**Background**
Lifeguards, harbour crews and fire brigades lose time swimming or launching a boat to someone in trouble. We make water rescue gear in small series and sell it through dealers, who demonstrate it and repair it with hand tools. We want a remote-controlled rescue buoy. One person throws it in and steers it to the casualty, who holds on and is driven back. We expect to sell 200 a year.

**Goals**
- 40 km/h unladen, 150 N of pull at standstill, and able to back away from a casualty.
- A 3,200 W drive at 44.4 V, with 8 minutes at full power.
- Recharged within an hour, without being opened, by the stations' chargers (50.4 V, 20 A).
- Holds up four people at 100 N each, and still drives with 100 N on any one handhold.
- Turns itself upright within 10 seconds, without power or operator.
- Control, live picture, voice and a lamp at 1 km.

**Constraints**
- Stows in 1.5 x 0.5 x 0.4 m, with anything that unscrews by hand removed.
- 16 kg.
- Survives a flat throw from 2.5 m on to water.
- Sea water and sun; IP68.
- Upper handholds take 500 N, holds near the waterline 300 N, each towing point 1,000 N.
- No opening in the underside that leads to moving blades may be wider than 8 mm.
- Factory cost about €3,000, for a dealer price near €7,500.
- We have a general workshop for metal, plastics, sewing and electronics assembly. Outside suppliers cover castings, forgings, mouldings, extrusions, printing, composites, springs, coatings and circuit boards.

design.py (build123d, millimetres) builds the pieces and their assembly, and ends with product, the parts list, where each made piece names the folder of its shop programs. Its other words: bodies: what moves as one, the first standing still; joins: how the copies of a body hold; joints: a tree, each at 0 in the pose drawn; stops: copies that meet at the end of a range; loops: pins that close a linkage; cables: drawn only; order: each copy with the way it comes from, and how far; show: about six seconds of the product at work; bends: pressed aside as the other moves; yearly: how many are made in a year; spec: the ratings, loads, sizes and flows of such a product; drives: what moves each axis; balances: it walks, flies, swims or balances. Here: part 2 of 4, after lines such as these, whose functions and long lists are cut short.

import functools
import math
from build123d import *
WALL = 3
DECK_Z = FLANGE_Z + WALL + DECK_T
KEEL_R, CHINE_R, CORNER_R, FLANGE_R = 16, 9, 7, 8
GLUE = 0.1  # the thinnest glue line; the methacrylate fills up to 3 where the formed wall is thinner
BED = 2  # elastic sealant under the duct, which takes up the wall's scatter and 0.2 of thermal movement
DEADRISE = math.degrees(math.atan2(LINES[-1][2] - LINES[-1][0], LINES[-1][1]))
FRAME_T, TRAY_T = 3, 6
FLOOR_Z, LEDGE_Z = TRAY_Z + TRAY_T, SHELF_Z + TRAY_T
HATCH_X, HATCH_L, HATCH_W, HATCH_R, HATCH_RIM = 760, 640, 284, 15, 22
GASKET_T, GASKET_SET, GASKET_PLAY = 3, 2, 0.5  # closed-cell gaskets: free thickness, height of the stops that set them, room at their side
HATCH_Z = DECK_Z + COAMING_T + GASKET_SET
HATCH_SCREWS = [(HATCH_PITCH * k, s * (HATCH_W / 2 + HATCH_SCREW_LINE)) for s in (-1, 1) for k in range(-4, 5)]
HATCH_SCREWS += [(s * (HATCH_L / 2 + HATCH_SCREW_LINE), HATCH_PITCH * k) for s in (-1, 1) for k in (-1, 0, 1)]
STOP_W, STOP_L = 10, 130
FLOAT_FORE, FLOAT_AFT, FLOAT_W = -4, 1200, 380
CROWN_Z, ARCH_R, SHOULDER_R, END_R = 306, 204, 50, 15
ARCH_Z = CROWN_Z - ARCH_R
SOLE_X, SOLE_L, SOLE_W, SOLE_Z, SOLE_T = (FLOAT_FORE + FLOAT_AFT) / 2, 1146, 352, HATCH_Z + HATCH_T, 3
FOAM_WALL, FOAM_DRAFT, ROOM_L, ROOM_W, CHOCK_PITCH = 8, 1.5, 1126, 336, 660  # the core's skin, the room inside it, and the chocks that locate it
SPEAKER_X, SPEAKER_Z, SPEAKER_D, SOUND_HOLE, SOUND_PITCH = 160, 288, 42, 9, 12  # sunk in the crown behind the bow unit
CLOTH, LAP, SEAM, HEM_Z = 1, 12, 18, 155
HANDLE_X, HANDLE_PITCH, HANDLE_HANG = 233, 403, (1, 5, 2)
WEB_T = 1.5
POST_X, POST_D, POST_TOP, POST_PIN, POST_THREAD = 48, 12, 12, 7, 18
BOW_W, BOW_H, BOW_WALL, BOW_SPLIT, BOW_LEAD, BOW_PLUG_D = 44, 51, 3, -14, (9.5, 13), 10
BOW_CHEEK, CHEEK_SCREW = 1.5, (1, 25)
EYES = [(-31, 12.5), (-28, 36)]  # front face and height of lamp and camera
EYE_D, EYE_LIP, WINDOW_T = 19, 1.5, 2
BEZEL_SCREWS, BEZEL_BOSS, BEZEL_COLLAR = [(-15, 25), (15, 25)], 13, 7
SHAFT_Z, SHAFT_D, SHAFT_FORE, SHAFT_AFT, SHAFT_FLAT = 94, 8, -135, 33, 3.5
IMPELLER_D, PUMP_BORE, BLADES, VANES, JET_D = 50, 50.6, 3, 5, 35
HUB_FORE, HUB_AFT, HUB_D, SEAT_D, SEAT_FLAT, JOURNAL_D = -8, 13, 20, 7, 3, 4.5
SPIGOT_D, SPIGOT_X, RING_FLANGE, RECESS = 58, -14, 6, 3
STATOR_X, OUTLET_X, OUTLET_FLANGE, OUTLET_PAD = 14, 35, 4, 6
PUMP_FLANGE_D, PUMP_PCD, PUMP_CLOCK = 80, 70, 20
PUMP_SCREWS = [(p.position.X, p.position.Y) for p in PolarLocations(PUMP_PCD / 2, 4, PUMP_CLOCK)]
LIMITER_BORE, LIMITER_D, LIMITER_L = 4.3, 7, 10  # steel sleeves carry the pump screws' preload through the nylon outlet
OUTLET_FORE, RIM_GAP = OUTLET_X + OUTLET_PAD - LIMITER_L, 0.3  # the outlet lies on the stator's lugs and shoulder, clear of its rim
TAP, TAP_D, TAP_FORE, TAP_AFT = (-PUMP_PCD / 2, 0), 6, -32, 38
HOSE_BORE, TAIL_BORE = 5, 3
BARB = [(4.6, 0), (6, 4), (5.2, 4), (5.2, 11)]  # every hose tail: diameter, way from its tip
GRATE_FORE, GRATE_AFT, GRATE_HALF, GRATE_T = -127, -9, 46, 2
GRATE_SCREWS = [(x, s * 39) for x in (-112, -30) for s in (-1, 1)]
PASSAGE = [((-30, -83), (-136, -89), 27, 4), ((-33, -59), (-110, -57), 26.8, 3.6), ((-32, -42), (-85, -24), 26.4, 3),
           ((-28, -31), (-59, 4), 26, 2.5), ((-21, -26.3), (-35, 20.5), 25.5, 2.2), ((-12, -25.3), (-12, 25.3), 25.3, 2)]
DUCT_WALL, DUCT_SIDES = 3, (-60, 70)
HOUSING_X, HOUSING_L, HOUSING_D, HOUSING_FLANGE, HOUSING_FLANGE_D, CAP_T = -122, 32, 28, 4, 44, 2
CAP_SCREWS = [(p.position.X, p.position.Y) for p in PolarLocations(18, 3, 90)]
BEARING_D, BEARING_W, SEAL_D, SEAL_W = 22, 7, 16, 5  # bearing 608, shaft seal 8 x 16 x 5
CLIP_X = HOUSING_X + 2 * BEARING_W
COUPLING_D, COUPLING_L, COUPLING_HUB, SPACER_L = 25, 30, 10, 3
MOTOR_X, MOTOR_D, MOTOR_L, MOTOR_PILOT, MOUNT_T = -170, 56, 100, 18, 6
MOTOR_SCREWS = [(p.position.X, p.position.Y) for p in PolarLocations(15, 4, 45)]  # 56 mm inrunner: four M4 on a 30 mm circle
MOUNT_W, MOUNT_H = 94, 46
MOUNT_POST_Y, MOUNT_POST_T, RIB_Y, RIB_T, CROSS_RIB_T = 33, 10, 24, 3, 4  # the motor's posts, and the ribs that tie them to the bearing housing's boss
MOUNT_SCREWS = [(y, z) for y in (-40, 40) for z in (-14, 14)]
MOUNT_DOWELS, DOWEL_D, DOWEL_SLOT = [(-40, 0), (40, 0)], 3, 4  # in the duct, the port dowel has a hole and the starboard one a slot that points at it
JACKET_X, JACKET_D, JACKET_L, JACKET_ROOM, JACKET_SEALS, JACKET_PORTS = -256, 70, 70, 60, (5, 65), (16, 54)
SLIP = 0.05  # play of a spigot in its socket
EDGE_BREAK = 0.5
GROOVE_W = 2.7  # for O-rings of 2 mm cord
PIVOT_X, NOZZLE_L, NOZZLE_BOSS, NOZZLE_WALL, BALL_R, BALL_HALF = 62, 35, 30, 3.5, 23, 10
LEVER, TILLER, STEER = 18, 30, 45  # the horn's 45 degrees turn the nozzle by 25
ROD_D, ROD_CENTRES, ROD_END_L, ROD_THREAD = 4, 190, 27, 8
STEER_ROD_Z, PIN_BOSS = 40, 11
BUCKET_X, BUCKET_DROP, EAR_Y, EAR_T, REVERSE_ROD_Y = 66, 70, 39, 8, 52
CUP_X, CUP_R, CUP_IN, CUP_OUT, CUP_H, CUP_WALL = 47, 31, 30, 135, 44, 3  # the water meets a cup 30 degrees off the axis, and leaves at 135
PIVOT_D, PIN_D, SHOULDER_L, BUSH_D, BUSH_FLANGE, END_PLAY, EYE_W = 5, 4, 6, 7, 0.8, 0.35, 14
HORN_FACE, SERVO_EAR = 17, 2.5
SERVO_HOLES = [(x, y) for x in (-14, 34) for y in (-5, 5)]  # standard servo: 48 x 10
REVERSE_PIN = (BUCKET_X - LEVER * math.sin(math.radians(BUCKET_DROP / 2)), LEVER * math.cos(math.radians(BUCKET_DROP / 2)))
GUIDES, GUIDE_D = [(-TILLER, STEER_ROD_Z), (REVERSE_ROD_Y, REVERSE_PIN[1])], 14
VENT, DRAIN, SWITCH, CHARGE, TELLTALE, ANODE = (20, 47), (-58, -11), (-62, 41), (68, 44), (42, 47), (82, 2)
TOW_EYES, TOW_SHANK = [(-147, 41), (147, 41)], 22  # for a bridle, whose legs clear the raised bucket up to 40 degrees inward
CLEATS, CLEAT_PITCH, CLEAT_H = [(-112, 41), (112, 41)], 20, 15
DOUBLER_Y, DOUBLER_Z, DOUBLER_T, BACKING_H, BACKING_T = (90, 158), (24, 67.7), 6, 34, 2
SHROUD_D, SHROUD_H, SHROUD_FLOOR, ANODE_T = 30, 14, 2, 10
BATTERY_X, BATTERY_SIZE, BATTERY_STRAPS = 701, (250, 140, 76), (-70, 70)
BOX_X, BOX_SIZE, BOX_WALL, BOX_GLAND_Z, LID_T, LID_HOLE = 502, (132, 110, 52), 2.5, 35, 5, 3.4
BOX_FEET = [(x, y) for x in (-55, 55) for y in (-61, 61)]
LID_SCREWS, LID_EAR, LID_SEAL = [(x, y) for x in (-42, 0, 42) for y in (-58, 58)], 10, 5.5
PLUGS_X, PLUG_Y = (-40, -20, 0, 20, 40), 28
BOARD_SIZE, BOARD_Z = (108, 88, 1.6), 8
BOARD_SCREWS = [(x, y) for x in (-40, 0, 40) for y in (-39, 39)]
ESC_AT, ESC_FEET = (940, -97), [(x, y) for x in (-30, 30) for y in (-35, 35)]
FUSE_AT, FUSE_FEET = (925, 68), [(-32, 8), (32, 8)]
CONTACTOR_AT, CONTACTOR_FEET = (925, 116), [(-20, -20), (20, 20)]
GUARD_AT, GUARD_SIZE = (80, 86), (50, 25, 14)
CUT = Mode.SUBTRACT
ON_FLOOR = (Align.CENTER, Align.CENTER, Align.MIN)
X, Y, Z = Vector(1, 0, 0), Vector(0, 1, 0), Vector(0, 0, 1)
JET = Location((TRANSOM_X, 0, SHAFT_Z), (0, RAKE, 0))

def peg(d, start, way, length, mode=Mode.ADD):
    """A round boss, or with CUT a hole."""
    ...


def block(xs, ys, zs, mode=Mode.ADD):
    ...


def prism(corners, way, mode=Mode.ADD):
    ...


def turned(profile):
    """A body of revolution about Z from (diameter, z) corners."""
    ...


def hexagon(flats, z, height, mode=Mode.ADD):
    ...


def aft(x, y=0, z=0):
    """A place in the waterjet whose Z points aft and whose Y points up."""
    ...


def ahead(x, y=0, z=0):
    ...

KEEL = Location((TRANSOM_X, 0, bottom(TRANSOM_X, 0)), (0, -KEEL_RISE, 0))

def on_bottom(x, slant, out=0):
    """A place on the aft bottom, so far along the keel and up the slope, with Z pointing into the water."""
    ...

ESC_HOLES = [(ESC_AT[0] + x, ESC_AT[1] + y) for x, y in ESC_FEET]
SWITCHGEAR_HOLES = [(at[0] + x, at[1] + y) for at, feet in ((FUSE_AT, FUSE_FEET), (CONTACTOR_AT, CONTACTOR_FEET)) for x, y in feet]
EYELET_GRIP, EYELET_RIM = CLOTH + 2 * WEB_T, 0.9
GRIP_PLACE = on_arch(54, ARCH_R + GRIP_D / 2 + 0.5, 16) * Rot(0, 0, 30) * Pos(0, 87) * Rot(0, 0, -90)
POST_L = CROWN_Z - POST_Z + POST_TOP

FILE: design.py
def make_post():
    # Stands on the foredeck and carries the bow unit; the float and its cover brace it up to the crown
    with BuildPart() as part:
        add(turned([(6, 0), (POST_D - 1, 0), (POST_D, 0.5), (POST_D, POST_L - 0.5), (POST_D - 1, POST_L), (0, POST_L),
                    (0, POST_THREAD + 5.5), (5, POST_THREAD + 4), (5, POST_THREAD), (6, POST_THREAD)]))
        peg(3, (0, -POST_D, POST_L - POST_TOP + POST_PIN), Y, 2 * POST_D, CUT)
    return part.part


def make_bow_housing():
    with BuildPart() as part:
        with BuildSketch(Plane.XZ):
            Polygon((BOW_SPLIT, 0), (18, 0), (18, 22), (11, 24), (8, 37), (-9, BOW_H), (BOW_SPLIT, BOW_H), align=None)
        extrude(amount=BOW_W / 2, both=True)
        fillet([e for e in part.faces().filter_by(Plane.XZ).edges() if e.center().X > BOW_SPLIT + 1 and e.center().Z > 1], 3)
        with BuildSketch(Plane.XZ):
            Polygon((BOW_SPLIT, BOW_WALL), (15, BOW_WALL), (15, 20), (8.5, 22), (5.5, 35.5), (-10, BOW_H - BOW_WALL), (BOW_SPLIT, BOW_H - BOW_WALL), align=None)
        extrude(amount=BOW_W / 2 - BOW_WALL, both=True, mode=CUT)
        peg(POST_D + 5, (0, 0, 1), Z, POST_TOP + 1)
        peg(7.5, (0, 1 - BOW_W / 2, POST_PIN), Y, BOW_W - 2)
        peg(BOW_PLUG_D + 4, (*BOW_LEAD, 1), Z, 7)
        # A raised cheek on each side runs down aft from a screw, which shuts a hole for drying and leak-testing the unit
        for s in (-1, 1):
            side, (x, z) = s * BOW_W / 2, CHEEK_SCREW
            prism([(u, side - s, w) for u, w in ((-4, 0), (20, 0), (20, 8), (x + 2, z + 4), (-4, z + 4))], Y * s * (BOW_CHEEK + 1))
            peg(7, (x, side, z), Y * -s, 7)
            peg(4, (x, side + s * BOW_CHEEK, z), Y * -s, 9, CUT)
        for y, z in BEZEL_SCREWS:
            peg(BEZEL_BOSS, (BOW_SPLIT, y, z), X, 12)
            peg(4, (BOW_SPLIT, y, z), X, 8, CUT)
        add(turned([(0, 0), (POST_D + 1.4, 0), (POST_D + 0.2, 0.6), (POST_D + 0.2, POST_TOP), (0, POST_TOP)]), mode=CUT)
        peg(3.4, (0, -BOW_W, POST_PIN), Y, 2 * BOW_W, CUT)
        peg(BOW_PLUG_D + 0.2, (*BOW_LEAD, 0), Z, 10, CUT)
        with BuildSketch(Plane.XZ.offset(BOW_W / 2), Plane.XZ.offset(-BOW_W / 2)):
            with Locations((-8.5, 15)):
                SlotOverall(13, 4, rotation=105)
        extrude(amount=1, both=True, mode=CUT)
    return part.part


def make_bow_bezel():
    """Its two collars pass through the gasket and stop on the housing's bosses; the screws take 0.2 N m."""
    (lamp_x, _), (camera_x, _) = EYES
    back = BOW_SPLIT - GASKET_SET
    with BuildPart() as part:
        with BuildSketch(Plane.XZ):
            Polygon((lamp_x, 0), (back, 0), (back, BOW_H), (camera_x, BOW_H), (camera_x, 24), (lamp_x, 24), align=None)
        extrude(amount=BOW_W / 2, both=True)
        fillet(part.edges().filter_by(Axis.X).group_by(Axis.Z)[-1], 3)
        for x, z in EYES:
            peg(EYE_D - 3, (x, 0, z), X, 20, CUT)
            peg(EYE_D + 0.3, (x + EYE_LIP, 0, z), X, 20, CUT)
        for y, z in BEZEL_SCREWS:
            peg(BEZEL_COLLAR, (back, y, z), X, GASKET_SET)
            peg(3.4, (BOW_SPLIT, y, z), -X, 20, CUT)
            peg(6.4, (BOW_SPLIT - 10, y, z), -X, 20, CUT)
    return part.part


def make_bow_gasket():
    # Seals the housing's rim and rings both screws
    with BuildPart() as part:
        with BuildSketch() as frame:
            with Locations((0, BOW_H / 2)):
                Rectangle(BOW_W, BOW_H)
                RectangleRounded(BOW_W - 2 * BOW_WALL, BOW_H - 2 * BOW_WALL, 1, mode=CUT)
            fillet(frame.vertices().group_by(Axis.Y)[-1], 3)
            with Locations(BEZEL_SCREWS):
                Circle(BEZEL_BOSS / 2)
                Circle(BEZEL_COLLAR / 2, mode=CUT)
        extrude(amount=GASKET_T)
    return part.part


def make_window():
    with BuildPart() as part:
        Cylinder(EYE_D / 2, WINDOW_T, align=ON_FLOOR)
    return part.part


def make_bow_socket():
    # M8 connector to IEC 61076-2-104
    return turned([(0, -8), (8, -8), (8, 0), (BOW_PLUG_D, 0), (BOW_PLUG_D, 8), (0, 8)])


def make_m8_plug():
    return turned([(0, -32), (6, -32), (BOW_PLUG_D, -24), (BOW_PLUG_D, -2), (8, -2), (8, -8), (0, -8)])


def make_lamp():
    return turned([(0, 6), (5, 6), (16, 0), (EYE_D, 0), (EYE_D, 13), (0, 13)])


def make_camera():
    return turned([(0, 0.5), (7, 1), (10, 2), (14, 2), (15, 0), (EYE_D, 0), (EYE_D, 13), (0, 13)])


# ---------------------------------------------------------------- waterjet

def passage(rows, grow):
    """The water's way from the keel up to the impeller."""
    sections = []
    for lip, roof, half, power in rows:
        a, b = Vector(lip[0], 0, lip[1]), Vector(roof[0], 0, roof[1])
        up, high = (b - a).normalized(), (b - a).length / 2 + grow
        full = lambda v: math.copysign(abs(v) ** (2 / power), v)
        turns = [(k + 0.5) * math.pi / 10 for k in range(20)]
        points = [(a + b) / 2 + up * high * full(math.sin(t)) + Y * (half + grow) * full(math.cos(t)) for t in turns]
        sections.append(Wire([Edge.make_spline(points, periodic=True, parameters=list(range(21)))]))
    return Solid.make_loft(sections)


def above_bottom(inset):
    """All that lies so far above the aft bottom's skin, in the waterjet's coordinates."""
    low, rise = inset / math.cos(math.radians(DEADRISE)), 100 * math.tan(math.radians(DEADRISE))
    face = Face(Wire.make_polygon([(20, 0, low), (20, 100, low + rise), (20, 100, 200), (20, -100, 200), (20, -100, low + rise)]))
    face = face.fillet_2d(KEEL_R - inset, [face.vertices().sort_by(Axis.Z)[0]])
    return JET.inverse() * KEEL * Solid.extrude(face, X * -240)


STEER_SERVO = Pos(PIVOT_X - ROD_CENTRES, -TILLER - LEVER, STEER_ROD_Z - SHOULDER_L / 2 - HORN_FACE)
REVERSE_SERVO = Location((BUCKET_X - ROD_CENTRES, REVERSE_ROD_Y + SHOULDER_L / 2 + HORN_FACE, 2 * REVERSE_PIN[1]), (90, 0, 0))
SERVO_SEATS = [STEER_SERVO * Pos(x, y) for x, y in SERVO_HOLES] + [REVERSE_SERVO * Location((x, y, SERVO_EAR), (180, 0, 0)) for x, y in SERVO_HOLES]
# The servos' pillars: middle of the top, length, width
PILLARS = [(STEER_SERVO.position + (x, 0, 0), 7, 17) for x in (-14, 34)] + [(REVERSE_SERVO.position + (x, -SERVO_EAR - 3, 9), 9, 6) for x in (-15, 35)]
DUCT_FORE, DUCT_SEAT, DUCT_REAR = MOTOR_X + MOUNT_T, HOUSING_X + HOUSING_FLANGE, -WALL - BED
# Machined sockets: diameter, station of the mouth and of the floor. The wear ring is screwed down on its socket's floor, whatever the transom's thickness.
RING_SOCKET, HOUSING_SOCKET, LEAD_IN = (SPIGOT_D, DUCT_REAR, SPIGOT_X), (HOUSING_D, DUCT_SEAT, HOUSING_X + HOUSING_L + 0.3), 0.8
SOLE_END, DUCT_FLANGE, TAP_HOLE, TUNNEL_D, TUNNEL_L, DOWEL_DEPTH = DUCT_REAR - 5, 14, TAP_D + 0.2, 10, 66, 8
# Tapped holes: mouth with Z pointing out, size, depth of the thread
DUCT_THREADS = [*[(JET.inverse() * aft(DUCT_REAR, *at), 4, 9.5) for at in PUMP_SCREWS], *[(JET.inverse() * ahead(DUCT_SEAT, *at), 3, 7) for at in CAP_SCREWS],
                *[(JET.inverse() * ahead(DUCT_FORE, *at), 4, 12) for at in MOUNT_SCREWS], *[(p, 3, 7.5) for p in SERVO_SEATS],
                *[(JET.inverse() * on_bottom(*at, -WALL - BED), 4, 8.5) for at in GRATE_SCREWS]]
TAP_DRILL, TAP_RUNOUT = {3: 2.5, 4: 3.3}, 3


def duct_body(stock):
    """The casting's outside: sole, hood, flange, the bearing housing's boss, the motor's posts with their ribs, and the servos' pillars."""
    fore, rear = DUCT_FORE - stock, DUCT_REAR + stock
    back, cross = DUCT_FORE + MOUNT_POST_T, DUCT_SEAT + 1
    with BuildPart() as part:
        block((DUCT_FORE + 1, SOLE_END), DUCT_SIDES, (-90, 0))
        add(above_bottom(WALL + BED + DUCT_WALL), mode=CUT)
        block((-54, SOLE_END), (-30.3, 30.3), (-70, 0))
        peg(PUMP_FLANGE_D, (rear, 0, 0), -X, DUCT_FLANGE + stock)
        block((DUCT_REAR - DUCT_FLANGE, SOLE_END), (-PUMP_FLANGE_D / 2, PUMP_FLANGE_D / 2), (-70, 0))
        add(Plane((DUCT_SEAT, 0, 0), x_dir=-Z, z_dir=X) * turned([(0, -stock), (HOUSING_FLANGE_D, -stock), (HOUSING_FLANGE_D, 12), (35, 16), (35, 32), (17, 62), (0, 62)]))
        block((cross, -80), (-2, 2), (-80, -10))
        post = [(fore, -90), (fore, MOUNT_H / 2), (back - 4, MOUNT_H / 2), (back, MOUNT_H / 2 - 4), (back, -90)]
        rib = [(back, MOUNT_POST_Y), (cross, RIB_Y), (cross, 0), (cross + CROSS_RIB_T, 0), (cross + CROSS_RIB_T, RIB_Y + RIB_T - 1), (back, MOUNT_POST_Y + RIB_T)]
        for s in (-1, 1):
            prism([(x, s * MOUNT_POST_Y, z) for x, z in post], Y * s * (MOUNT_W / 2 - MOUNT_POST_Y))
            prism([(x, s * y, 0) for x, y in rib], Z * -90)
        for (x, y, top), long, wide in PILLARS:
            block((x - long / 2, x + long / 2), (y - wide / 2, y + wide / 2), (-70, top))
        for at in GRATE_SCREWS:
            top = (JET.inverse() * on_bottom(*at, -WALL - BED - 7)).position
            peg(14, top + Z * 8, -Z, 30)
        add(passage(PASSAGE, DUCT_WALL))
        add(above_bottom(WALL + BED), mode=Mode.INTERSECT)
    return part.part


def make_duct():
    with BuildPart() as bores:
        for d, mouth, floor in (RING_SOCKET, HOUSING_SOCKET):
            add(Plane.YZ * turned([(0, floor), (d, floor), (d, mouth + math.copysign(LEAD_IN, floor - mouth)), (d + 2 * LEAD_IN, mouth), (0, mouth)]))
        peg(TUNNEL_D, (DUCT_SEAT, 0, 0), X, TUNNEL_L)
        peg(TAP_HOLE, (DUCT_REAR, *TAP), -X, DUCT_FLANGE + 1)
        with BuildSketch(Plane.YZ.offset(DUCT_FORE)):
            with Locations(MOUNT_DOWELS[0]):
                Circle(DOWEL_D / 2)
            with Locations(MOUNT_DOWELS[1]):
                SlotOverall(DOWEL_SLOT, DOWEL_D)
        extrude(amount=DOWEL_DEPTH)
        for place, d, deep in DUCT_THREADS:
            tip = -deep - TAP_RUNOUT
            add(place * turned([(0, 0.5), (d, 0.5), (d, -deep), (TAP_DRILL[d], -deep), (TAP_DRILL[d], tip + 0.3 * TAP_DRILL[d]), (0, tip)]))
    with BuildPart() as part:
        add(duct_body(0))
        add(bores.part, mode=CUT)
        add(passage(PASSAGE, 0), mode=CUT)
    return part.part


def make_sole_bedding():
    """The duct is set into its sealant on spacers, with a mandrel through the transom holding its axis."""
    with BuildPart() as part:
        block((DUCT_FORE + 1, SOLE_END), DUCT_SIDES, (-90, 0))
        add(above_bottom(WALL), mode=Mode.INTERSECT)
        add([above_bottom(WALL + BED), passage(PASSAGE, 0)], mode=CUT)
        with Locations([JET.inverse() * on_bottom(*at) for at in GRATE_SCREWS]):
            Cylinder(4.5 / 2, 12, mode=CUT)
    return part.part


def make_flange_bedding():
    with BuildPart() as part:
        add(ring(SPIGOT_D, PUMP_FLANGE_D, BED))
        for at in PUMP_SCREWS:
            peg(4.5, at, Z, BED, CUT)
        peg(TAP_D, TAP, Z, BED, CUT)
    return part.part


GRATE_BEND = KEEL_R * math.tan(math.radians(DEADRISE))
GRATE_GAP, GRATE_BAR, GRATE_SLOT_X, GRATE_SLOT_L = 7, 3, -78, 27  # two cross ties: a bar bears 130 N
GRATE_SLOTS = [(GRATE_SLOT_X + row * (GRATE_SLOT_L + GRATE_BAR), (k + 0.5) * (GRATE_GAP + GRATE_BAR)) for row in (-1, 0, 1) for k in range(-3, 3)]


def make_grate():
    axis = KEEL_R / math.cos(math.radians(DEADRISE))
    with BuildPart() as part:
        with BuildSketch(Plane.YZ.offset(GRATE_FORE)):
            with BuildLine():
                tips = []
                for r in (KEEL_R, KEEL_R + GRATE_T):
                    arc = CenterArc((0, axis), r, 270 - DEADRISE, 2 * DEADRISE)
                    tips.append([Line(arc @ e, arc @ e + (arc % e) * (2 * e - 1) * (GRATE_HALF - GRATE_BEND)) @ 1 for e in (0, 1)])
                for a, b in zip(*tips):
                    Line(a, b)
            make_face()
        extrude(amount=GRATE_AFT - GRATE_FORE)
        fillet([e for e in part.edges() if abs(e.length - GRATE_T) < 0.01], 6)
        round_keel = lambda x, slant: Location((x, 0, axis), (DEADRISE * slant / GRATE_BEND, 0, 0)) * Pos(0, 0, -KEEL_R)
        with BuildSketch(*[Plane(round_keel(*at) if abs(at[1]) < GRATE_BEND else KEEL.inverse() * on_bottom(*at)) for at in GRATE_SLOTS]):
            SlotOverall(GRATE_SLOT_L, GRATE_GAP)
        extrude(amount=2 * GRATE_T, both=True, mode=CUT)
        with Locations([KEEL.inverse() * on_bottom(*at) for at in GRATE_SCREWS]):
            Cylinder(4.5 / 2, 4 * GRATE_T, mode=CUT)
    return part.part


def groove(outer, root, z):
    return [(outer, z - GROOVE_W / 2), (root, z - GROOVE_W / 2), (root, z + GROOVE_W / 2), (outer, z + GROOVE_W / 2)]


RING_SEAL_X, RING_END, BARREL_D = -9, STATOR_X + RECESS, 63


def make_wear_ring():
    with BuildPart() as part:
        add(turned([(PUMP_BORE, SPIGOT_X), (SPIGOT_D - 1, SPIGOT_X), (SPIGOT_D - SLIP, SPIGOT_X + 1), *groove(SPIGOT_D - SLIP, SPIGOT_D - 3, RING_SEAL_X), (SPIGOT_D - SLIP, 0),
                    (PUMP_FLANGE_D, 0), (PUMP_FLANGE_D, RING_FLANGE), (BARREL_D, RING_FLANGE), (BARREL_D, RING_END), (SPIGOT_D + 1, RING_END),
                    (SPIGOT_D, RING_END - 0.5), (SPIGOT_D, STATOR_X), (PUMP_BORE, STATOR_X)]))
        *_, barrel, flange = part.edges().filter_by(GeomType.CIRCLE).group_by(SortBy.RADIUS)
        chamfer([*flange, barrel.sort_by(Axis.Z)[-1]], EDGE_BREAK)
        for at in PUMP_SCREWS:
            peg(4.5, at, Z, RING_FLANGE, CUT)
        peg(TAP_D + 0.5, TAP, Z, RING_FLANGE, CUT)
    return part.part


# Sections of a blade: angle, station of its middle from the hub's nose, thickness. The pitch grows from 44 to 62.
BLADE = [(0, 3.5, 1.6), (-26, 6.7, 2.6), (-52, 10.3, 3), (-78, 14.3, 2.6), (-104, 18.8, 1.6)]
HUB_L, BLADE_CLOCK = HUB_AFT - HUB_FORE, -8


def blade(rows, inner, outer):
    """A screw face through (angle, from z, to z) rows."""
    return Solid.make_loft([Rot(0, 0, a) * Wire.make_polygon([(inner, 0, z0), (outer, 0, z0), (outer, 0, z1), (inner, 0, z1)]) for a, z0, z1 in rows])


def impeller_body(stock):
    """Hub and blades, with so much stock on the faces that are turned."""
    with BuildPart() as part:
        add(turned([(0, 0), (12, 0), (HUB_D, 2.5), (HUB_D, HUB_L + stock), (0, HUB_L + stock)]))
        one = blade([(a, z - t / 2, z + t / 2) for a, z, t in BLADE], 6, IMPELLER_D / 2 + stock / 2)
        add([Rot(0, 0, 360 * k / BLADES + BLADE_CLOCK) * one for k in range(BLADES)])
    return part.part


def make_impeller():
    with BuildPart() as part:
        add(impeller_body(0))
        with BuildSketch():
            Circle(SEAT_D / 2)
            with Locations((0, SEAT_FLAT + 0.05)):
                Rectangle(SEAT_D, 2, align=(Align.CENTER, Align.MIN), mode=CUT)
        extrude(amount=HUB_L, mode=CUT)
    return part.part


# Sections of a vane: station, offset of its middle, thickness. Its nose leans into the swirl.
VANE = [(0, -4, 1.6), (5, -1.7, 2.6), (10, -0.5, 2.8), (15, -0.1, 2.4), (20, 0, 1.6)]
# A ring across the vanes leaves gaps of 6.65 to hub and wall, which keep fingers from the blades: (diameter, station) corners
FINGER_RING = [(33.3, 4), (37.3, 4), (37.3, 12), (33.3, 12)]
STATOR_L, STATOR_EAR, TAIL_BUSH_X, TAIL_BUSH_D, NUT_ROOM = OUTLET_X - STATOR_X, (6, OUTLET_FORE - STATOR_X), 23, 8, 14
STATOR_D, STATOR_SEAT = SPIGOT_D - SLIP, 5


def stator_body(stock):
    with BuildPart() as part:
        with BuildSketch(Plane.YZ.offset(8), mode=Mode.PRIVATE) as foil:
            with BuildLine():
                sides = [Spline([(y + s * t / 2, z) for z, y, t in VANE]) for s in (-1, 1)]
                for e in (0, 1):
                    Line(sides[0] @ e, sides[1] @ e)
            make_face()
        low, high = STATOR_EAR
        seat = STATOR_D + 2 * stock
        add(turned([(PUMP_BORE, -stock), (seat, -stock), (seat, STATOR_SEAT), (BARREL_D, STATOR_SEAT), (BARREL_D, high + stock), (seat, high + stock),
                    (seat, STATOR_L + stock), (PUMP_BORE, STATOR_L + stock)]))
        with BuildSketch(Plane.XZ):
            with BuildLine():
                Polyline((3, 38), (0, 38), (0, -stock), (HUB_D / 2, -stock), (HUB_D / 2, 12))
                TangentArc((HUB_D / 2, 12), (3, 38), tangent=(0, 1))
            make_face()
        revolve(axis=Axis.Z)
        add([Rot(0, 0, 360 * (k + 0.5) / VANES) * Solid.extrude(foil.sketch.face(), X * 18.5) for k in range(VANES)])
        add(turned(FINGER_RING))
        with BuildSketch(Plane.XY.offset(low)):
            with PolarLocations(PUMP_PCD / 2 - 2, 4, PUMP_CLOCK):
                SlotOverall(14, 10)
        extrude(amount=high + stock - low)
    return part.part


def make_stator():
    with BuildPart() as part:
        add(stator_body(0))
        peg(NUT_ROOM, (0, 0, 0), Z, TAIL_BUSH_X - STATOR_X, CUT)
        peg(TAIL_BUSH_D, (0, 0, 0), Z, SHAFT_AFT + 2 - STATOR_X, CUT)
        for at in PUMP_SCREWS:
            peg(4.5, at, Z, STATOR_L, CUT)
    return part.part


TAIL_BUSH_L, TAIL_BUSH_BORE = SHAFT_AFT - TAIL_BUSH_X, JOURNAL_D + 0.1  # the bore closes as the bush is pressed in and swells
TAIL_BUSH = [(TAIL_BUSH_D + 0.05, 0), (TAIL_BUSH_D + 0.05, TAIL_BUSH_L - 0.5), (TAIL_BUSH_D - 0.55, TAIL_BUSH_L)]


def make_tail_bush():
    return turned([(TAIL_BUSH_BORE, 0), *TAIL_BUSH, (TAIL_BUSH_BORE, TAIL_BUSH_L)])


BUSH_SEAT = (END_PLAY + BUSH_FLANGE, SHOULDER_L - END_PLAY)
YOKE, CHEEK = ([at + v for v in BUSH_SEAT] for at in (NOZZLE_BOSS, EAR_Y))


def make_outlet():
    """The converging outlet: a ball end and a yoke for the nozzle, ears and up-stops for the bucket, and the cooling tap."""
    floor, face, neck, end = OUTLET_X + RIM_GAP, OUTLET_X + OUTLET_FLANGE, PIVOT_X - BALL_HALF, PIVOT_X + BALL_HALF
    horn = Location((BUCKET_X, 0, 0), (0, -BUCKET_DROP / 2, 0))
    low, high = ((horn * Pos(-PIN_BOSS / 2, 0, LEVER + k)).position for k in (-6, 3))
    ball = lambda x: (x, math.sqrt(BALL_R ** 2 - (x - PIVOT_X) ** 2))
    with BuildPart() as part:
        with BuildSketch():
            with BuildLine():
                Polyline(ball(end), (end, 0), (OUTLET_FORE, 0), (OUTLET_FORE, PUMP_FLANGE_D / 2), (face, PUMP_FLANGE_D / 2), (face, 28), ball(neck))
                ThreePointArc(ball(neck), ball(PIVOT_X), ball(end))
            make_face()
        revolve(axis=Axis.X)
        for s in (-1, 1):
            block((face, PIVOT_X), (-EYE_W / 2, EYE_W / 2), (s * YOKE[0], s * YOKE[1]))
            peg(EYE_W, (PIVOT_X, 0, s * YOKE[0]), Z * s, YOKE[1] - YOKE[0])
            prism([(face, -2, s * YOKE[1]), (face, -2, s * 22), (52, -2, s * 20), (54, -2, s * YOKE[1])], Y * 4)
            block((face - 1, BUCKET_X), (s * (EAR_Y - EAR_T), s * EAR_Y), (-EYE_W / 2, EYE_W / 2))
            peg(EYE_W, (BUCKET_X, s * EAR_Y, 0), Y * -s, EAR_T)
            block((face - 1, 48), (s * 21, s * EAR_Y), (-3, 3))
            stop = [(face - 4, -EYE_W / 2), (low.X, -EYE_W / 2), (low.X, low.Z), (high.X, high.Z), (face + 4, high.Z), (face - 4, EYE_W / 2)]
            prism([(x, s * CHEEK[1], z) for x, z in stop], Y * s * (EAR_Y - 1 - CHEEK[1]))
            peg(BUSH_D, (PIVOT_X, 0, s * YOKE[0]), Z * s, SHOULDER_L, CUT)
            peg(5, (BUCKET_X, s * EAR_Y, 0), Y * -s, EAR_T, CUT)
        with BuildSketch(Plane.YZ.offset(OUTLET_FORE)):
            with PolarLocations(PUMP_PCD / 2 - 5, 4, PUMP_CLOCK):
                SlotCenterToCenter(10, 12)
        extrude(amount=LIMITER_L)
        block((face, face + 4), (TAP[0] - 4, -20), (-4, 4))
        with BuildSketch():
            with BuildLine():
                Polyline((neck + 3, JET_D / 2), (end, JET_D / 2), (end, 0), (OUTLET_FORE, 0), (OUTLET_FORE, SPIGOT_D / 2 + 0.6),
                         (OUTLET_FORE + 0.5, SPIGOT_D / 2 + 0.1), (floor, SPIGOT_D / 2 + 0.1), (floor, PUMP_BORE / 2))
                Spline((floor, PUMP_BORE / 2), (neck + 3, JET_D / 2), tangents=((1, -0.2), (1, 0)))
            make_face()
        revolve(axis=Axis.X, mode=CUT)
        for at in PUMP_SCREWS:
            peg(LIMITER_D + 0.2, (OUTLET_FORE, *at), X, LIMITER_L, CUT)
        peg(TAP_HOLE, (TAP_AFT, *TAP), -X, TAP_AFT - OUTLET_FORE, CUT)
        peg(4, (TAP_AFT, *TAP), X, 3.5, CUT)
        peg(3.5, (TAP_AFT + 1.5, *TAP), Y, 15, CUT)
    return part.part

def make_nozzle():
    """A jet's diameter long, and on the outlet's ball at full helm; its mouth is cut back at the sides, and its tiller stands to port."""
    socket, top, lip = BALL_R + 0.6, STEER_ROD_Z - SHOULDER_L / 2, JET_D / 2 + 0.5
    with BuildPart() as part:
        with BuildSketch():
            with BuildLine():
                Polyline((22, lip + NOZZLE_WALL + 0.5), (NOZZLE_L, lip + NOZZLE_WALL), (NOZZLE_L, 0), (-5, 0), (-5, socket + NOZZLE_WALL), (2, socket + NOZZLE_WALL))
                Spline((2, socket + NOZZLE_WALL), (22, lip + NOZZLE_WALL + 0.5), tangents=((1, 0), (1, -0.04)))
            make_face()
        revolve(axis=Axis.X)
        for s in (-1, 1):
            prism([(-5, s * 6, -30), (1, s * 28, -30), (-6, s * 28, -30), (-6, s * 6, -30)], Z * 60, CUT)
        peg(11, (0, 0, -NOZZLE_BOSS), Z, 2 * NOZZLE_BOSS)
        knee = Plane((0, -TILLER, top - 6))
        for plane, d in ((Plane(Rot(40, 0, 0) * Pos(12, 0, 15)), 24), (knee, PIN_BOSS)):
            with BuildSketch(plane):
                Circle(d / 2)
        loft()
        peg(PIN_BOSS, knee.origin, Z, top - knee.origin.Z)
        with BuildSketch():
            with BuildLine():
                arc = CenterArc((0, 0), socket, 90, -37)
                Polyline(arc @ 1, (NOZZLE_L, lip), (NOZZLE_L, 0), (-6, 0), (-6, socket), arc @ 0)
            make_face()
        revolve(axis=Axis.X, mode=CUT)
        for s in (-1, 1):
            peg(5, (0, 0, s * NOZZLE_BOSS), Z * -s, 8, CUT)
        peg(4, (0, -TILLER, top), -Z, 8.5, CUT)
    return part.part


def make_bucket():
    """Drawn lowered about its pivot. Two cups, wide enough for the jet at full helm, turn it out and forward; their thrust passes through the pivot."""
    pin = (Rot(0, BUCKET_DROP / 2, 0) * Pos(0, CHEEK[0], LEVER)).position
    top, centre = CUP_H / 2, Vector(CUP_X, 0) + Vector(0, CUP_R).rotate(Axis.Z, CUP_IN)
    with BuildPart() as part:
        with BuildSketch():
            with BuildLine():
                sides = [CenterArc(centre, r, CUP_IN - 90, CUP_OUT - CUP_IN) for r in (CUP_R, CUP_R + CUP_WALL)]
                for e in (0, 1):
                    Line(sides[0] @ e, sides[1] @ e)
            make_face()
        extrude(amount=top, both=True)
        with BuildSketch(Plane.XY.offset(top - CUP_WALL), Plane.XY.offset(-top)):
            with BuildLine():
                back = CenterArc(centre, CUP_R + CUP_WALL, 0, CUP_OUT - 90)
                Polyline(back @ 1, (CUP_X - 2, CHEEK[1]), (CUP_X - 2, 0), ((back @ 0).X, 0), back @ 0)
            make_face()
        extrude(amount=CUP_WALL)
        split(bisect_by=Plane.ZX)
        # A forked cheek, which lets the water out between its prongs; its horn lies on the outlet's stop when it is raised
        with BuildSketch(Plane.XZ.offset(-CHEEK[1])):
            prong = [(-1, EYE_W / 2 - 0.5), (CUP_X - 15, top), (CUP_X + 4, top), (CUP_X + 4, top - CUP_WALL)]
            Polygon(*[(x, -z) for x, z in prong], (18, 0), *reversed(prong), align=None)
            Circle(EYE_W / 2)
            SlotCenterPoint((pin.X / 2, pin.Z / 2), (pin.X, pin.Z), PIN_BOSS)
            Polygon((0, 0), prong[1], (pin.X, pin.Z + 4), align=None)
        extrude(amount=CHEEK[1] - CHEEK[0])
        mirror(about=Plane.XZ)
        peg(PIN_BOSS, pin, Y, REVERSE_ROD_Y - SHOULDER_L / 2 - CHEEK[0])
        peg(4, pin, Y, REVERSE_ROD_Y - CHEEK[0], CUT)
        peg(BUSH_D, (0, -CHEEK[1], 0), Y, 2 * CHEEK[1], CUT)
    return part.part


BUSH_L = YOKE[1] - YOKE[0]
BUSH_BORE = PIVOT_D + 0.2
PIVOT_BUSH = [(10, -BUSH_FLANGE), (10, 0), (BUSH_D + 0.05, 0), (BUSH_D + 0.05, BUSH_L - 0.4), (BUSH_D - 0.45, BUSH_L)]


def make_pivot_bush():
    return turned([(BUSH_BORE, -BUSH_FLANGE), *PIVOT_BUSH, (BUSH_BORE, BUSH_L)])


THREAD_X, THREAD_RELIEF, SHAFT_FLAT_L = (HUB_AFT - 2, TAIL_BUSH_X - 1.5), 4.7, 9
CLIP_GROOVE = (6, 0.75)  # DIN 6799 size 6
SHAFT_TAIL = [(SEAT_D - 0.03, HUB_FORE), (SEAT_D - 0.03, THREAD_X[0]), (THREAD_RELIEF, THREAD_X[0]), (THREAD_RELIEF, THREAD_X[0] + 2), (6, THREAD_X[0] + 2),
              (6, THREAD_X[1] - 0.5), (5, THREAD_X[1]), (JOURNAL_D - 0.08, THREAD_X[1]), (JOURNAL_D - 0.08, SHAFT_AFT - 0.5), (JOURNAL_D - 1.08, SHAFT_AFT)]


def make_shaft():
    root, width = CLIP_GROOVE
    with BuildPart() as part:
        add(turned([(0, SHAFT_FORE), (SHAFT_D - 1, SHAFT_FORE), (SHAFT_D, SHAFT_FORE + 0.5), (SHAFT_D, CLIP_X), (root, CLIP_X), (root, CLIP_X + width),
                    (SHAFT_D, CLIP_X + width), (SHAFT_D, HUB_FORE), *SHAFT_TAIL, (0, SHAFT_AFT)]))
        block((-5, 5), (SHAFT_FLAT, 5), (SHAFT_FORE, SHAFT_FORE + SHAFT_FLAT_L), CUT)
        block((-5, 5), (SEAT_FLAT, 5), (HUB_FORE, THREAD_X[0]), CUT)
    return part.part


HOUSING_SEAL, CLIP_ROOM, SEALS = 14, 17, (17, 25)


def make_bearing_housing():
    with BuildPart() as part:
        add(turned([(BEARING_D + 1, 0), (HOUSING_FLANGE_D, 0), (HOUSING_FLANGE_D, HOUSING_FLANGE), (HOUSING_D - SLIP, HOUSING_FLANGE),
                    *groove(HOUSING_D - SLIP, HOUSING_D - 3, HOUSING_SEAL), (HOUSING_D - SLIP, HOUSING_L - 1),
                    (HOUSING_D - 1, HOUSING_L), (10, HOUSING_L), (10, HOUSING_L - 2), (SEAL_D, HOUSING_L - 2), (SEAL_D, CLIP_ROOM + 0.5),
                    (SEAL_D + 1, CLIP_ROOM), (19, CLIP_ROOM), (19, 2 * BEARING_W), (BEARING_D, 2 * BEARING_W), (BEARING_D, 0.5)]))
        for at in CAP_SCREWS:
            peg(3.4, at, Z, HOUSING_FLANGE, CUT)
    return part.part


def make_bearing_cap():
    with BuildPart() as part:
        with BuildSketch():
            Circle(HOUSING_FLANGE_D / 2)
            Circle(19 / 2, mode=CUT)
            with Locations(CAP_SCREWS):
                Circle(3.4 / 2, mode=CUT)
        extrude(amount=CAP_T)
    return part.part


def jaws(turn, low, high):
    """Two opposite jaws of the coupling."""
    section = Face(Wire.make_polygon([(6, 0, low), (COUPLING_D / 2, 0, low), (COUPLING_D / 2, 0, high), (6, 0, high)]))
    return [Rot(0, 0, turn - 25 + k * 180) * Solid.revolve(section, 50, Axis.Z) for k in range(2)]


def make_coupling():
    """One hub of the jaw coupling, which takes up 0.1 of offset; its set screw bears on the shaft's flat."""
    with BuildPart() as part:
        add(ring(SHAFT_D, COUPLING_D, COUPLING_HUB))
        add(jaws(45, COUPLING_HUB, COUPLING_L - COUPLING_HUB - 1))
        peg(5, (0, 0, COUPLING_HUB / 2), Y, COUPLING_D, CUT)
    return part.part


def make_coupling_spider():
    thick = COUPLING_L - 2 * COUPLING_HUB
    with BuildPart() as part:
        add(ring(SHAFT_D + 0.5, COUPLING_D - 0.5, thick))
        add(jaws(45, 0, thick) + jaws(-45, 0, thick), mode=CUT)
    return part.part


def make_motor_mount():
    with BuildPart() as part:
        with BuildSketch():
            RectangleRounded(MOUNT_W, MOUNT_H, 6)
            Circle(MOTOR_PILOT / 2, mode=CUT)
            with Locations(MOTOR_SCREWS + MOUNT_SCREWS):
                Circle(4.5 / 2, mode=CUT)
            with Locations(MOUNT_DOWELS):
                Circle(DOWEL_D / 2, mode=CUT)
        extrude(amount=MOUNT_T)
        chamfer(part.faces().sort_by(Axis.Z)[0].inner_wires().sort_by(SortBy.LENGTH)[-1].edges(), 0.3)
    return part.part


JACKET_BORE, JACKET_GROOVE, JACKET_LAND = MOTOR_D + 0.2, MOTOR_D + 3.2, 10


def make_jacket():
    with BuildPart() as part:
        inside = [(JACKET_BORE + 1, 0), (JACKET_BORE, 1), *groove(JACKET_BORE, JACKET_GROOVE, JACKET_SEALS[0]), (JACKET_BORE, JACKET_LAND), (JACKET_ROOM, JACKET_LAND)]
        add(turned([*inside, *[(d, JACKET_L - z) for d, z in reversed(inside)], (JACKET_D - 2, JACKET_L), (JACKET_D, JACKET_L - 1), (JACKET_D, 1), (JACKET_D - 2, 0)]))
        for z in JACKET_PORTS:
            peg(5, (0, 0, z), Y, JACKET_D, CUT)
    return part.part


ROD_L = ROD_CENTRES - 2 * (ROD_END_L - ROD_THREAD)


def make_pushrod():
    with BuildPart() as part:
        peg(ROD_D, (0, 0, 0), X, ROD_L)
    return part.part


GUIDE_BORE, GUIDE_L, CUFF_L = 11, 14, 7
ROD_GUIDE = [(GUIDE_D - 1.1, -GUIDE_L), (GUIDE_D - 0.1, 0.5 - GUIDE_L), (GUIDE_D - 0.1, 0), (18, 0), (18, 2)]


def make_rod_guide():
    return turned([(GUIDE_BORE, -GUIDE_L), *ROD_GUIDE, (GUIDE_BORE, 2)])


TAP_L, TAIL_L = TAP_AFT - TAP_FORE, BARB[-1][1]


def make_tap_tube():
    return turned([(TAIL_BORE, 0), *BARB, (TAP_D, TAIL_L), (TAP_D, TAP_L), (TAIL_BORE, TAP_L)])


def hose_tail(tip, way, length):
    """A barbed tail that points this way."""
    add(Plane(tip, z_dir=-way) * turned([(0, 0), *BARB[:-1], (BARB[-1][0], length), (0, length)]))


TELLTALE_BODY = [*[(d, z - TAIL_L - 6) for d, z in BARB], (7.9, -6), (7.9, 0), (12, 0), (12, 2)]


def make_water_outlet():
    return turned([(TAIL_BORE, TELLTALE_BODY[0][1]), *TELLTALE_BODY, (TAIL_BORE, 2)])


def make_switch_shroud():
    """Stands 8 beyond the main switch's button, so that only a fingertip reaches it."""
    with BuildPart() as part:
        add(turned([(19.5, 0), (SHROUD_D, 0), (SHROUD_D, SHROUD_H), (24, SHROUD_H), (24, SHROUD_FLOOR), (19.5, SHROUD_FLOOR)]))
        fillet(part.faces().sort_by(Axis.Z)[-1].edges(), 1)
    return part.part


# ---------------------------------------------------------------- control box

BOX_ROOM = (BOX_SIZE[0] - 16, BOX_SIZE[1] - 16, 3)
BOX_GLANDS = [Location((x, s * (BOX_ROOM[1] / 2 + BOX_WALL), BOX_GLAND_Z), (-90 * s, 0, 0)) for s in (-1, 1) for x in PLUGS_X]


def box_mouth(margin):
    long, wide, corner = BOX_ROOM
    with BuildSketch() as sketch:
        RectangleRounded(long + 2 * margin, wide + 2 * margin, corner + margin)
    return sketch.sketch


def lid_sketch(hole):
    with BuildSketch() as sketch:
        RectangleRounded(*BOX_SIZE[:2], 5)
        with Locations([(x, y - math.copysign(LID_EAR / 2, y)) for x, y in LID_SCREWS]):
            SlotCenterToCenter(LID_EAR, LID_EAR, rotation=90)
        with Locations(LID_SCREWS):
            Circle(hole / 2, mode=CUT)
    return sketch.sketch


def make_control_box():
    """The gasket lies in a rebate of the rim; the lid is screwed down on the rim and its ears with 0.25 N m."""
    high = BOX_SIZE[2]
    with BuildPart() as part:
        with BuildSketch():
            RectangleRounded(BOX_ROOM[0] + 2 * BOX_WALL, BOX_ROOM[1] + 2 * BOX_WALL, 5)
        extrude(amount=high)
        extrude(Pos(0, 0, high - 6) * lid_sketch(4), 6 + GASKET_SET)
        extrude(Pos(0, 0, high) * box_mouth(LID_SEAL + GASKET_PLAY), GASKET_SET, mode=CUT)
        with BuildSketch():
            with Locations([(x, y - math.copysign(8, y)) for x, y in BOX_FEET]):
                SlotOverall(27, 11, rotation=90)
            with Locations(BOX_FEET):
                Circle(4.5 / 2, mode=CUT)
        extrude(amount=4)
        with BuildSketch(Plane.XY.offset(BOX_WALL)):
            RectangleRounded(*BOX_ROOM)
        extrude(amount=high, mode=CUT)
        with Locations(BOARD_SCREWS):
            Cylinder(3.5, BOARD_Z, align=ON_FLOOR)
        with Locations([(*at, BOARD_Z - 3) for at in BOARD_SCREWS]):
            Cylinder(2, 6.6, mode=CUT)
        with Locations(BOX_GLANDS):
            Cylinder(12.5 / 2, 8, mode=CUT)
    return part.part


def make_box_gasket():
    with BuildPart() as part:
        extrude(box_mouth(LID_SEAL), GASKET_T)
        extrude(box_mouth(0), GASKET_T, mode=CUT)
    return part.part


def make_box_lid():
    with BuildPart() as part:
        extrude(lid_sketch(LID_HOLE), LID_T)
    return part.part


def make_control_board():
    with BuildPart() as part:
        with BuildSketch():
            Rectangle(*BOARD_SIZE[:2])
            with Locations(BOARD_SCREWS):
                Circle(3.2 / 2, mode=CUT)
        extrude(amount=BOARD_SIZE[2])
    return part.part


# ---------------------------------------------------------------- bought units

PHASES = [(-14, 14), (0, 18), (14, 14)]


def make_motor_stator():
    with BuildPart() as part:
        add(turned([(0, -MOTOR_L), (MOTOR_D - 3, -MOTOR_L), (MOTOR_D, 3 - MOTOR_L), (MOTOR_D, -1), (MOTOR_D - 2, 0), (MOTOR_PILOT - 0.05, 0), (MOTOR_PILOT - 0.05, 2),
                    (SHAFT_D + 0.06, 2), (SHAFT_D + 0.06, -11), (29, -11), (29, -89), (SHAFT_D + 0.06, -89), (SHAFT_D + 0.06, -97), (0, -97)]))
        for at in MOTOR_SCREWS:
            peg(4, at, -Z, 8, CUT)
        for at in PHASES:
            peg(7, (*at, -MOTOR_L), -Z, 5)
    return part.part


def make_motor_rotor():
    with BuildPart() as part:
        add(turned([(0, -96), (SHAFT_D, -96), (SHAFT_D, -88.9), (28, -88.9), (28, -11.1), (SHAFT_D, -11.1), (SHAFT_D, 24.5), (SHAFT_D - 1, 25), (0, 25)]))
        block((-5, 5), (SHAFT_FLAT, 5), (8, 25), CUT)
    return part.part


def make_servo_case():
    with BuildPart() as part:
        block((-10, 30), (-10, 10), (-27, 10))
        fillet(part.edges().filter_by(Axis.Z), 2)
        block((-17, 37), (-9.5, 9.5), (0, SERVO_EAR))
        for at in SERVO_HOLES:
            peg(3.6, at, Z, SERVO_EAR, CUT)
        add(turned([(0, 2), (10.1, 2), (10.1, 6), (6, 6), (6, 10), (0, 10)]), mode=CUT)
    return part.part


def make_servo_output():
    """The 25-tooth output shaft with its clamped aluminium horn."""
    with BuildPart() as part:
        add(turned([(0, 2.05), (10, 2.05), (10, 5.95), (5.9, 5.95), (5.9, 10.5), (12, 10.5), (12, HORN_FACE), (5.5, HORN_FACE), (4.5, HORN_FACE + 1.6), (0, HORN_FACE + 1.6)]))
        with BuildSketch(Plane.XY.offset(HORN_FACE)):
            SlotCenterPoint((LEVER / 2, 0), (LEVER, 0), 8)
        extrude(amount=-4.5)
        peg(3, (LEVER, 0, HORN_FACE), -Z, 5, CUT)
    return part.part


def make_rod_end():
    with BuildPart() as part:
        Cylinder(4.5, SHOULDER_L - 0.3)
        peg(5.4, (3, 0, 0), X, ROD_END_L - 3)
        peg(7, (ROD_END_L, 0, 0), -X, ROD_THREAD + 4)
        Cylinder(PIN_D / 2 + 0.04, SHOULDER_L, mode=CUT)
        peg(ROD_D, (ROD_END_L, 0, 0), -X, ROD_THREAD + 2, CUT)
    return part.part


def make_bellows():
    """Lies inside the hull, tied at both ends, with its neck stretched over the rod.
    Its folds are 48 long and 86 unfolded: steering works them from 35 to 61, and reverse from 48 to 27."""
    neck = ROD_D - 0.4
    folds = [(10 if k % 2 else 19, CUFF_L + 3 + 3 * k) for k in range(16)]
    end = folds[-1][1]
    tied = lambda d, z: [(d, z), (d, z + 2), (d + 2, z + 2), (d + 2, z + 4.5), (d, z + 4.5), (d, z + CUFF_L)]
    return turned([(GUIDE_D - 0.4, 0), *tied(GUIDE_D + 2, 0), *folds, *tied(neck + 3, end + 2), (neck, end + 2 + CUFF_L), (neck, end + 1),
                   *[(d - 3, z) for d, z in reversed(folds)], (GUIDE_D - 0.4, CUFF_L + 0.5)])


BATTERY_PLUGS = [(40, 60, 12), (-58, 60, 12), (0, 66, 10)]  # plus, minus, charge: across, up, diameter


def make_battery():
    with BuildPart() as part:
        Box(*BATTERY_SIZE, align=ON_FLOOR)
        fillet(part.edges().filter_by(Axis.X), 5)
        for y, z, d in BATTERY_PLUGS:
            peg(d, (BATTERY_SIZE[0] / 2, y, z), X, 10)
        peg(8, (-105, BATTERY_SIZE[1] / 2, 45), Y, 6)
    return part.part


def make_battery_strap():
    _, wide, high = BATTERY_SIZE
    with BuildPart() as part:
        for grow, mode in ((WEB_T, Mode.ADD), (0, CUT)):
            with BuildSketch(Plane.YZ) as loop:
                with Locations((0, (high - TRAY_T) / 2)):
                    Rectangle(wide + 2 * grow, high + TRAY_T + 2 * grow)
                fillet(loop.vertices().group_by(Axis.Y)[-1], 5 + grow)
            extrude(amount=12.5, both=True, mode=mode)
        block((-15, 15), (20, 45), (high + 0.5, high + 5))
    return part.part


ESC_POSTS = [(-3, 10), (9, 10), (21, 10), (13, 28), (-15, 28)]  # three phases, plus, minus
NIPPLE_Z, NIPPLE_REACH = 7, 16


def make_speed_controller():
    with BuildPart() as part:
        Box(88, 58, 36, align=ON_FLOOR)
        fillet(part.edges().filter_by(Axis.X), 3)
        with BuildSketch():
            with Locations((-30, 0), (30, 0)):
                SlotOverall(82, 12, rotation=90)
            with Locations(ESC_FEET):
                Circle(4.5 / 2, mode=CUT)
        extrude(amount=4)
        for at in ESC_POSTS:
            peg(8, (-44, *at), -X, 6)
        hose_tail((56, 0, 10), X, 12)
        peg(8, (18, 0, 36), Z, 11)
        hose_tail((18, NIPPLE_REACH, 36 + NIPPLE_Z), Y, NIPPLE_REACH)
        peg(3, (17, 0, 10), X, 40, CUT)
        peg(4, (18, 0, 7), Z, 38.5, CUT)
        peg(3, (18, 0, 36 + NIPPLE_Z), Y, NIPPLE_REACH, CUT)
    return part.part


def make_fuse():
    with BuildPart() as part:
        Box(76, 28, 4, align=ON_FLOOR)
        Box(54, 26, 24, align=ON_FLOOR)
        fillet(part.edges().filter_by(Axis.Z), 3)
        peg(9, (-35, -5, 15), X, 70)
        for at in FUSE_FEET:
            peg(4.5, at, Z, 4, CUT)
    return part.part


def make_contactor():
    with BuildPart() as part:
        Cylinder(20, 48, align=ON_FLOOR)
        fillet(part.edges().sort_by(Axis.Z)[-1], 3)
        with BuildSketch():
            SlotCenterPoint((0, 0), CONTACTOR_FEET[1], 12)
            with Locations(CONTACTOR_FEET):
                Circle(4.5 / 2, mode=CUT)
        extrude(amount=4)
        peg(9, (-28, 0, 36), X, 56)
    return part.part


def make_charge_guard():
    with BuildPart() as part:
        Box(*GUARD_SIZE, align=ON_FLOOR)
        fillet(part.edges().filter_by(Axis.Z), 3)
    return part.part


def make_radio():
    with BuildPart() as part:
        Box(80, 54, 20, align=ON_FLOOR)
        fillet(part.edges().filter_by(Axis.Z), 4)
        with Locations((0, 0, 20)), GridLocations(1, 6, 1, 7):
            Box(80, 3, 6, mode=CUT)
        peg(6.4, (40, 0, 10), X, 9)
    return part.part


def make_navigation_puck():
    return turned([(5, -11), (12, -11), (12, 0), (54, 0), (54, 10), (46, 16), (0, 16), (0, -4), (5, -4)])


def make_speaker():
    """Its domed diaphragm sheds water; the M8 socket is on its back."""
    return turned([(0, -8), (8, -8), (8, 0), (SPEAKER_D - 2, 0), (SPEAKER_D, 1), (SPEAKER_D, 15), (SPEAKER_D - 4, 15.5), (16, 16.5), (0, 16.7)])


def make_switch():
    return turned([(0, -32), (16, -32), (16, -14), (19, -14), (19, 0), (23, 0), (21, 2), (15, 2), (15, 4), (0, 4)])


def make_charge_socket():
    return turned([(0, -22), (16, -22), (16, -14), (19, -14), (19, 0), (25, 0), (25, 3), (22, 3), (22, 14), (20, 15), (0, 15)])


def make_vent():
    return turned([(6, -10), (12, -10), (12, 0), (17, 0), (17, 5), (14, 7), (0, 7), (0, 4), (6, 4)])


def make_drain_plug():
    with BuildPart() as part:
        add(turned([(7, -10), (12, -10), (12, 0), (18, 0), (18, 2.5), (13, 2.5), (13, 6), (0, 6), (0, 0), (7, 0)]))
        block((-6, 6), (-1.5, 1.5), (6, 13))
    return part.part


def make_gland():
    with BuildPart() as part:
        add(turned([(0, -8), (12, -8), (12, 5.5), (16.8, 5.5), (16.8, 16), (12, 22), (0, 22)]))
        hexagon(15, 0, 3.5)
        peg(6, (0, 0, -8), Z, 30, CUT)
    return part.part


def make_tow_eye():
    with BuildPart() as part:
        add(turned([(0, -TOW_SHANK), (6, -TOW_SHANK), (6, 0), (15, 0), (15, 3), (10, 6), (0, 6)]))
        with Locations(Location((0, 0, 14.5), (0, 90, 0))):
            Torus(10.5, 2.8)
    return part.part


def make_nipple():
    with BuildPart() as part:
        add(turned([(0, -5), (5, -5), (5, 0), (8, 0), (8, 11), (0, 11)]))
        hose_tail((NIPPLE_REACH, 0, NIPPLE_Z), X, NIPPLE_REACH)
        peg(3.2, (0, 0, -5), Z, 14.5, CUT)
        peg(3, (0, 0, NIPPLE_Z), X, NIPPLE_REACH, CUT)
    return part.part


ESC = Pos(*ESC_AT, LEDGE_Z)
NIPPLES = [JET * Location((JACKET_X + x, 0, JACKET_D / 2), turn) for x, turn in zip(JACKET_PORTS, (90, -90))]
# The tip of each hose tail, with Z pointing into the hose: tap, controller in and out, jacket in and out, outlet
TAILS = [ahead(TAP_FORE, *TAP), ESC * Location((56, 0, 10), (0, 90, 0)), ESC * Location((18, NIPPLE_REACH, 36 + NIPPLE_Z), (-90, 0, 0)),
         *[n * Location((NIPPLE_REACH, 0, NIPPLE_Z), (0, 90, 0)) for n in reversed(NIPPLES)], ahead(TELLTALE_BODY[0][1], *TELLTALE)]
HOSE_D, HOSE_GRIP, HOSE_BEND = 8, 10, 35


def hose(start, end, leads):
    a, b = Plane(start), Plane(end)
    with BuildPart() as part:
        with BuildLine() as path:
            FilletPolyline(a.origin - a.z_dir * HOSE_GRIP, a.origin + a.z_dir * leads[0], b.origin + b.z_dir * leads[1], b.origin - b.z_dir * HOSE_GRIP, radius=HOSE_BEND)
        with BuildSketch(a.offset(-HOSE_GRIP)):
            Circle(HOSE_D / 2)
            Circle(HOSE_BORE / 2, mode=CUT)
        sweep(path=path.wire())
    return part.part


def make_feed_hose():
    return hose(*TAILS[:2], (14, 45))


def make_link_hose():
    return hose(*TAILS[2:4], (15, 15))


def make_drain_hose():
    return hose(*TAILS[4:], (46, 60))


# ---------------------------------------------------------------- standard parts

KEY = {3: 2.5, 4: 3, 6: 4}


@functools.cache
def ring(bore, outside, width):
    return turned([(bore, 0), (outside, 0), (outside, width), (bore, width)])


@functools.cache
def cap_screw(d, length):
    head = {3: 5.5, 4: 7}[d]
    with BuildPart() as part:
        add(turned([(0, -length), (d, -length), (d, 0), (head, 0), (head, d), (0, d)]))
        hexagon(KEY[d], d / 2, d, CUT)
    return part.part


@functools.cache
def button_screw(d, length):
    head, high = {3: 5.7, 4: 7.6, 5: 9.5, 6: 10.5}[d], 0.55 * d
    with BuildPart() as part:
        with BuildSketch(Plane.XZ):
            with BuildLine():
                Polyline((0.42 * d, high), (0, high), (0, -length), (d / 2, -length), (d / 2, 0), (head / 2, 0), (head / 2, 0.08 * d))
                RadiusArc((head / 2, 0.08 * d), (0.42 * d, high), -d)
            make_face()
        revolve(axis=Axis.Z)
        hexagon(0.65 * d, high / 3, d, CUT)
    return part.part


@functools.cache
def shoulder_screw(d):
    size, top = d - 1, SHOULDER_L + 2
    with BuildPart() as part:
        add(turned([(0, -d), (size, -d), (size, 0), (d, 0), (d, SHOULDER_L), (d + 3, SHOULDER_L), (d + 3, top), (0, top)]))
        hexagon(d / 2, top - 2, 2, CUT)
    return part.part


def make_set_screw():
    with BuildPart() as part:
        add(turned([(0, -6), (3.8, -6), (5, -5.4), (5, 0), (0, 0)]))
        hexagon(2.5, -2.3, 3, CUT)
    return part.part


@functools.cache
def nut(d, flats, high):
    with BuildPart() as part:
        hexagon(flats, 0, high)
        peg(d, (0, 0, 0), Z, high, CUT)
    return part.part


@functools.cache
def insert(d, length):
    return turned([(d, -length), (d + 1, -length), (d + 1, 0), (d, 0)])


@functools.cache
def o_ring(bore, cord=2):
    with BuildPart() as part:
        Torus((bore + cord) / 2, cord / 2)
    return part.part


def make_dowel():
    return turned([(0, 0), (2.4, 0), (3, 0.3), (3, 11.7), (2.4, 12), (0, 12)])


def make_shaft_clip():
    with BuildPart() as part:
        add(ring(6, 12, 0.7))
        block((0, 7), (-2.6, 2.6), (0, 1), CUT)
    return part.part


# ---------------------------------------------------------------- places

FLIP, UPRIGHT, ABOUT = Rot(180, 0, 0), Rot(90, 0, 0), Rot(0, 0, 180)
BAND_Y, SKIRT_Y, EYELET_Y = FLOAT_W / 2 + WEB_T / 2, FLOAT_W / 2 + WEB_T + CLOTH / 2, FLOAT_W / 2 - WEB_T + EYELET_GRIP / 2
CHOCKS = [Pos(SOLE_X + s * (SOLE_L - STOP_W) / 2, 0, DECK_Z) for s in (-1, 1)]
CHOCKS += [Pos(SOLE_X, 0, DECK_Z) * p * Rot(0, 0, 90) for p in GridLocations(CHOCK_PITCH, SOLE_W - STOP_W + 1, 2, 2)]
SPEAKER = Pos(SPEAKER_X, 0, SPEAKER_Z)
HANDLES = [Location((HANDLE_X + k * HANDLE_PITCH, 0, ARCH_Z), (hang, 0, 0)) * Pos(0, 0, -ARCH_Z) for k, hang in enumerate(HANDLE_HANG)]
GRIPS = [h * Rot(0, 0, turn) * GRIP_PLACE for h in HANDLES for turn in (0, 180)]
TABS = [Pos(459, 0, CROWN_Z) * ABOUT, Pos(846, 0, CROWN_Z)]
BOW = Pos(POST_X, 0, CROWN_Z)
BOW_LOOP = BOW * Pos(28)
BOW_EYES = [BOW * Location((x + EYE_LIP, 0, z), (0, 90, 0)) for x, z in EYES]
BEZEL_SEATS = [BOW * Location((BOW_SPLIT, y, z), (0, -90, 0)) for y, z in BEZEL_SCREWS]
HATCH_SEATS = [Pos(HATCH_X + x, y, HATCH_Z) for x, y in HATCH_SCREWS]
BOX = Pos(BOX_X, 0, FLOOR_Z)
LID_Z = BOX_SIZE[2] + GASKET_SET
FEET = [BOX * Pos(*at) for at in BOX_FEET] + [Pos(*at, LEDGE_Z) for at in ESC_HOLES + SWITCHGEAR_HOLES]
HORNS = [JET * STEER_SERVO * Rot(0, 0, 90), JET * REVERSE_SERVO * Rot(0, 0, -90 - BUCKET_DROP / 2)]
RODS = [JET * Pos(PIVOT_X - ROD_CENTRES, -TILLER, STEER_ROD_Z), JET * Pos(REVERSE_PIN[0] - ROD_CENTRES, REVERSE_ROD_Y, REVERSE_PIN[1]) * UPRIGHT]
PIVOTS = [JET * Location((PIVOT_X, 0, 0), (turn, 0, 0)) * Pos(0, 0, NOZZLE_BOSS) for turn in (0, 180)]
PIVOTS += [JET * Location((BUCKET_X, 0, 0), (turn, 0, 0)) * Pos(0, 0, EAR_Y) for turn in (90, -90)]
ROD_PINS = [horn * Pos(LEVER, 0, HORN_FACE) for horn in HORNS] + [rod * Location((ROD_CENTRES, 0, 0), (turn, 0, 0)) * Pos(0, 0, -SHOULDER_L / 2) for rod, turn in zip(RODS, (0, 180))]
CLEAT_BOLTS = [(y + s * CLEAT_PITCH / 2, z) for y, z in CLEATS for s in (-1, 1)]
DOUBLER_X = -WALL - GLUE - DOUBLER_T
BACKING_X = DOUBLER_X - BACKING_T
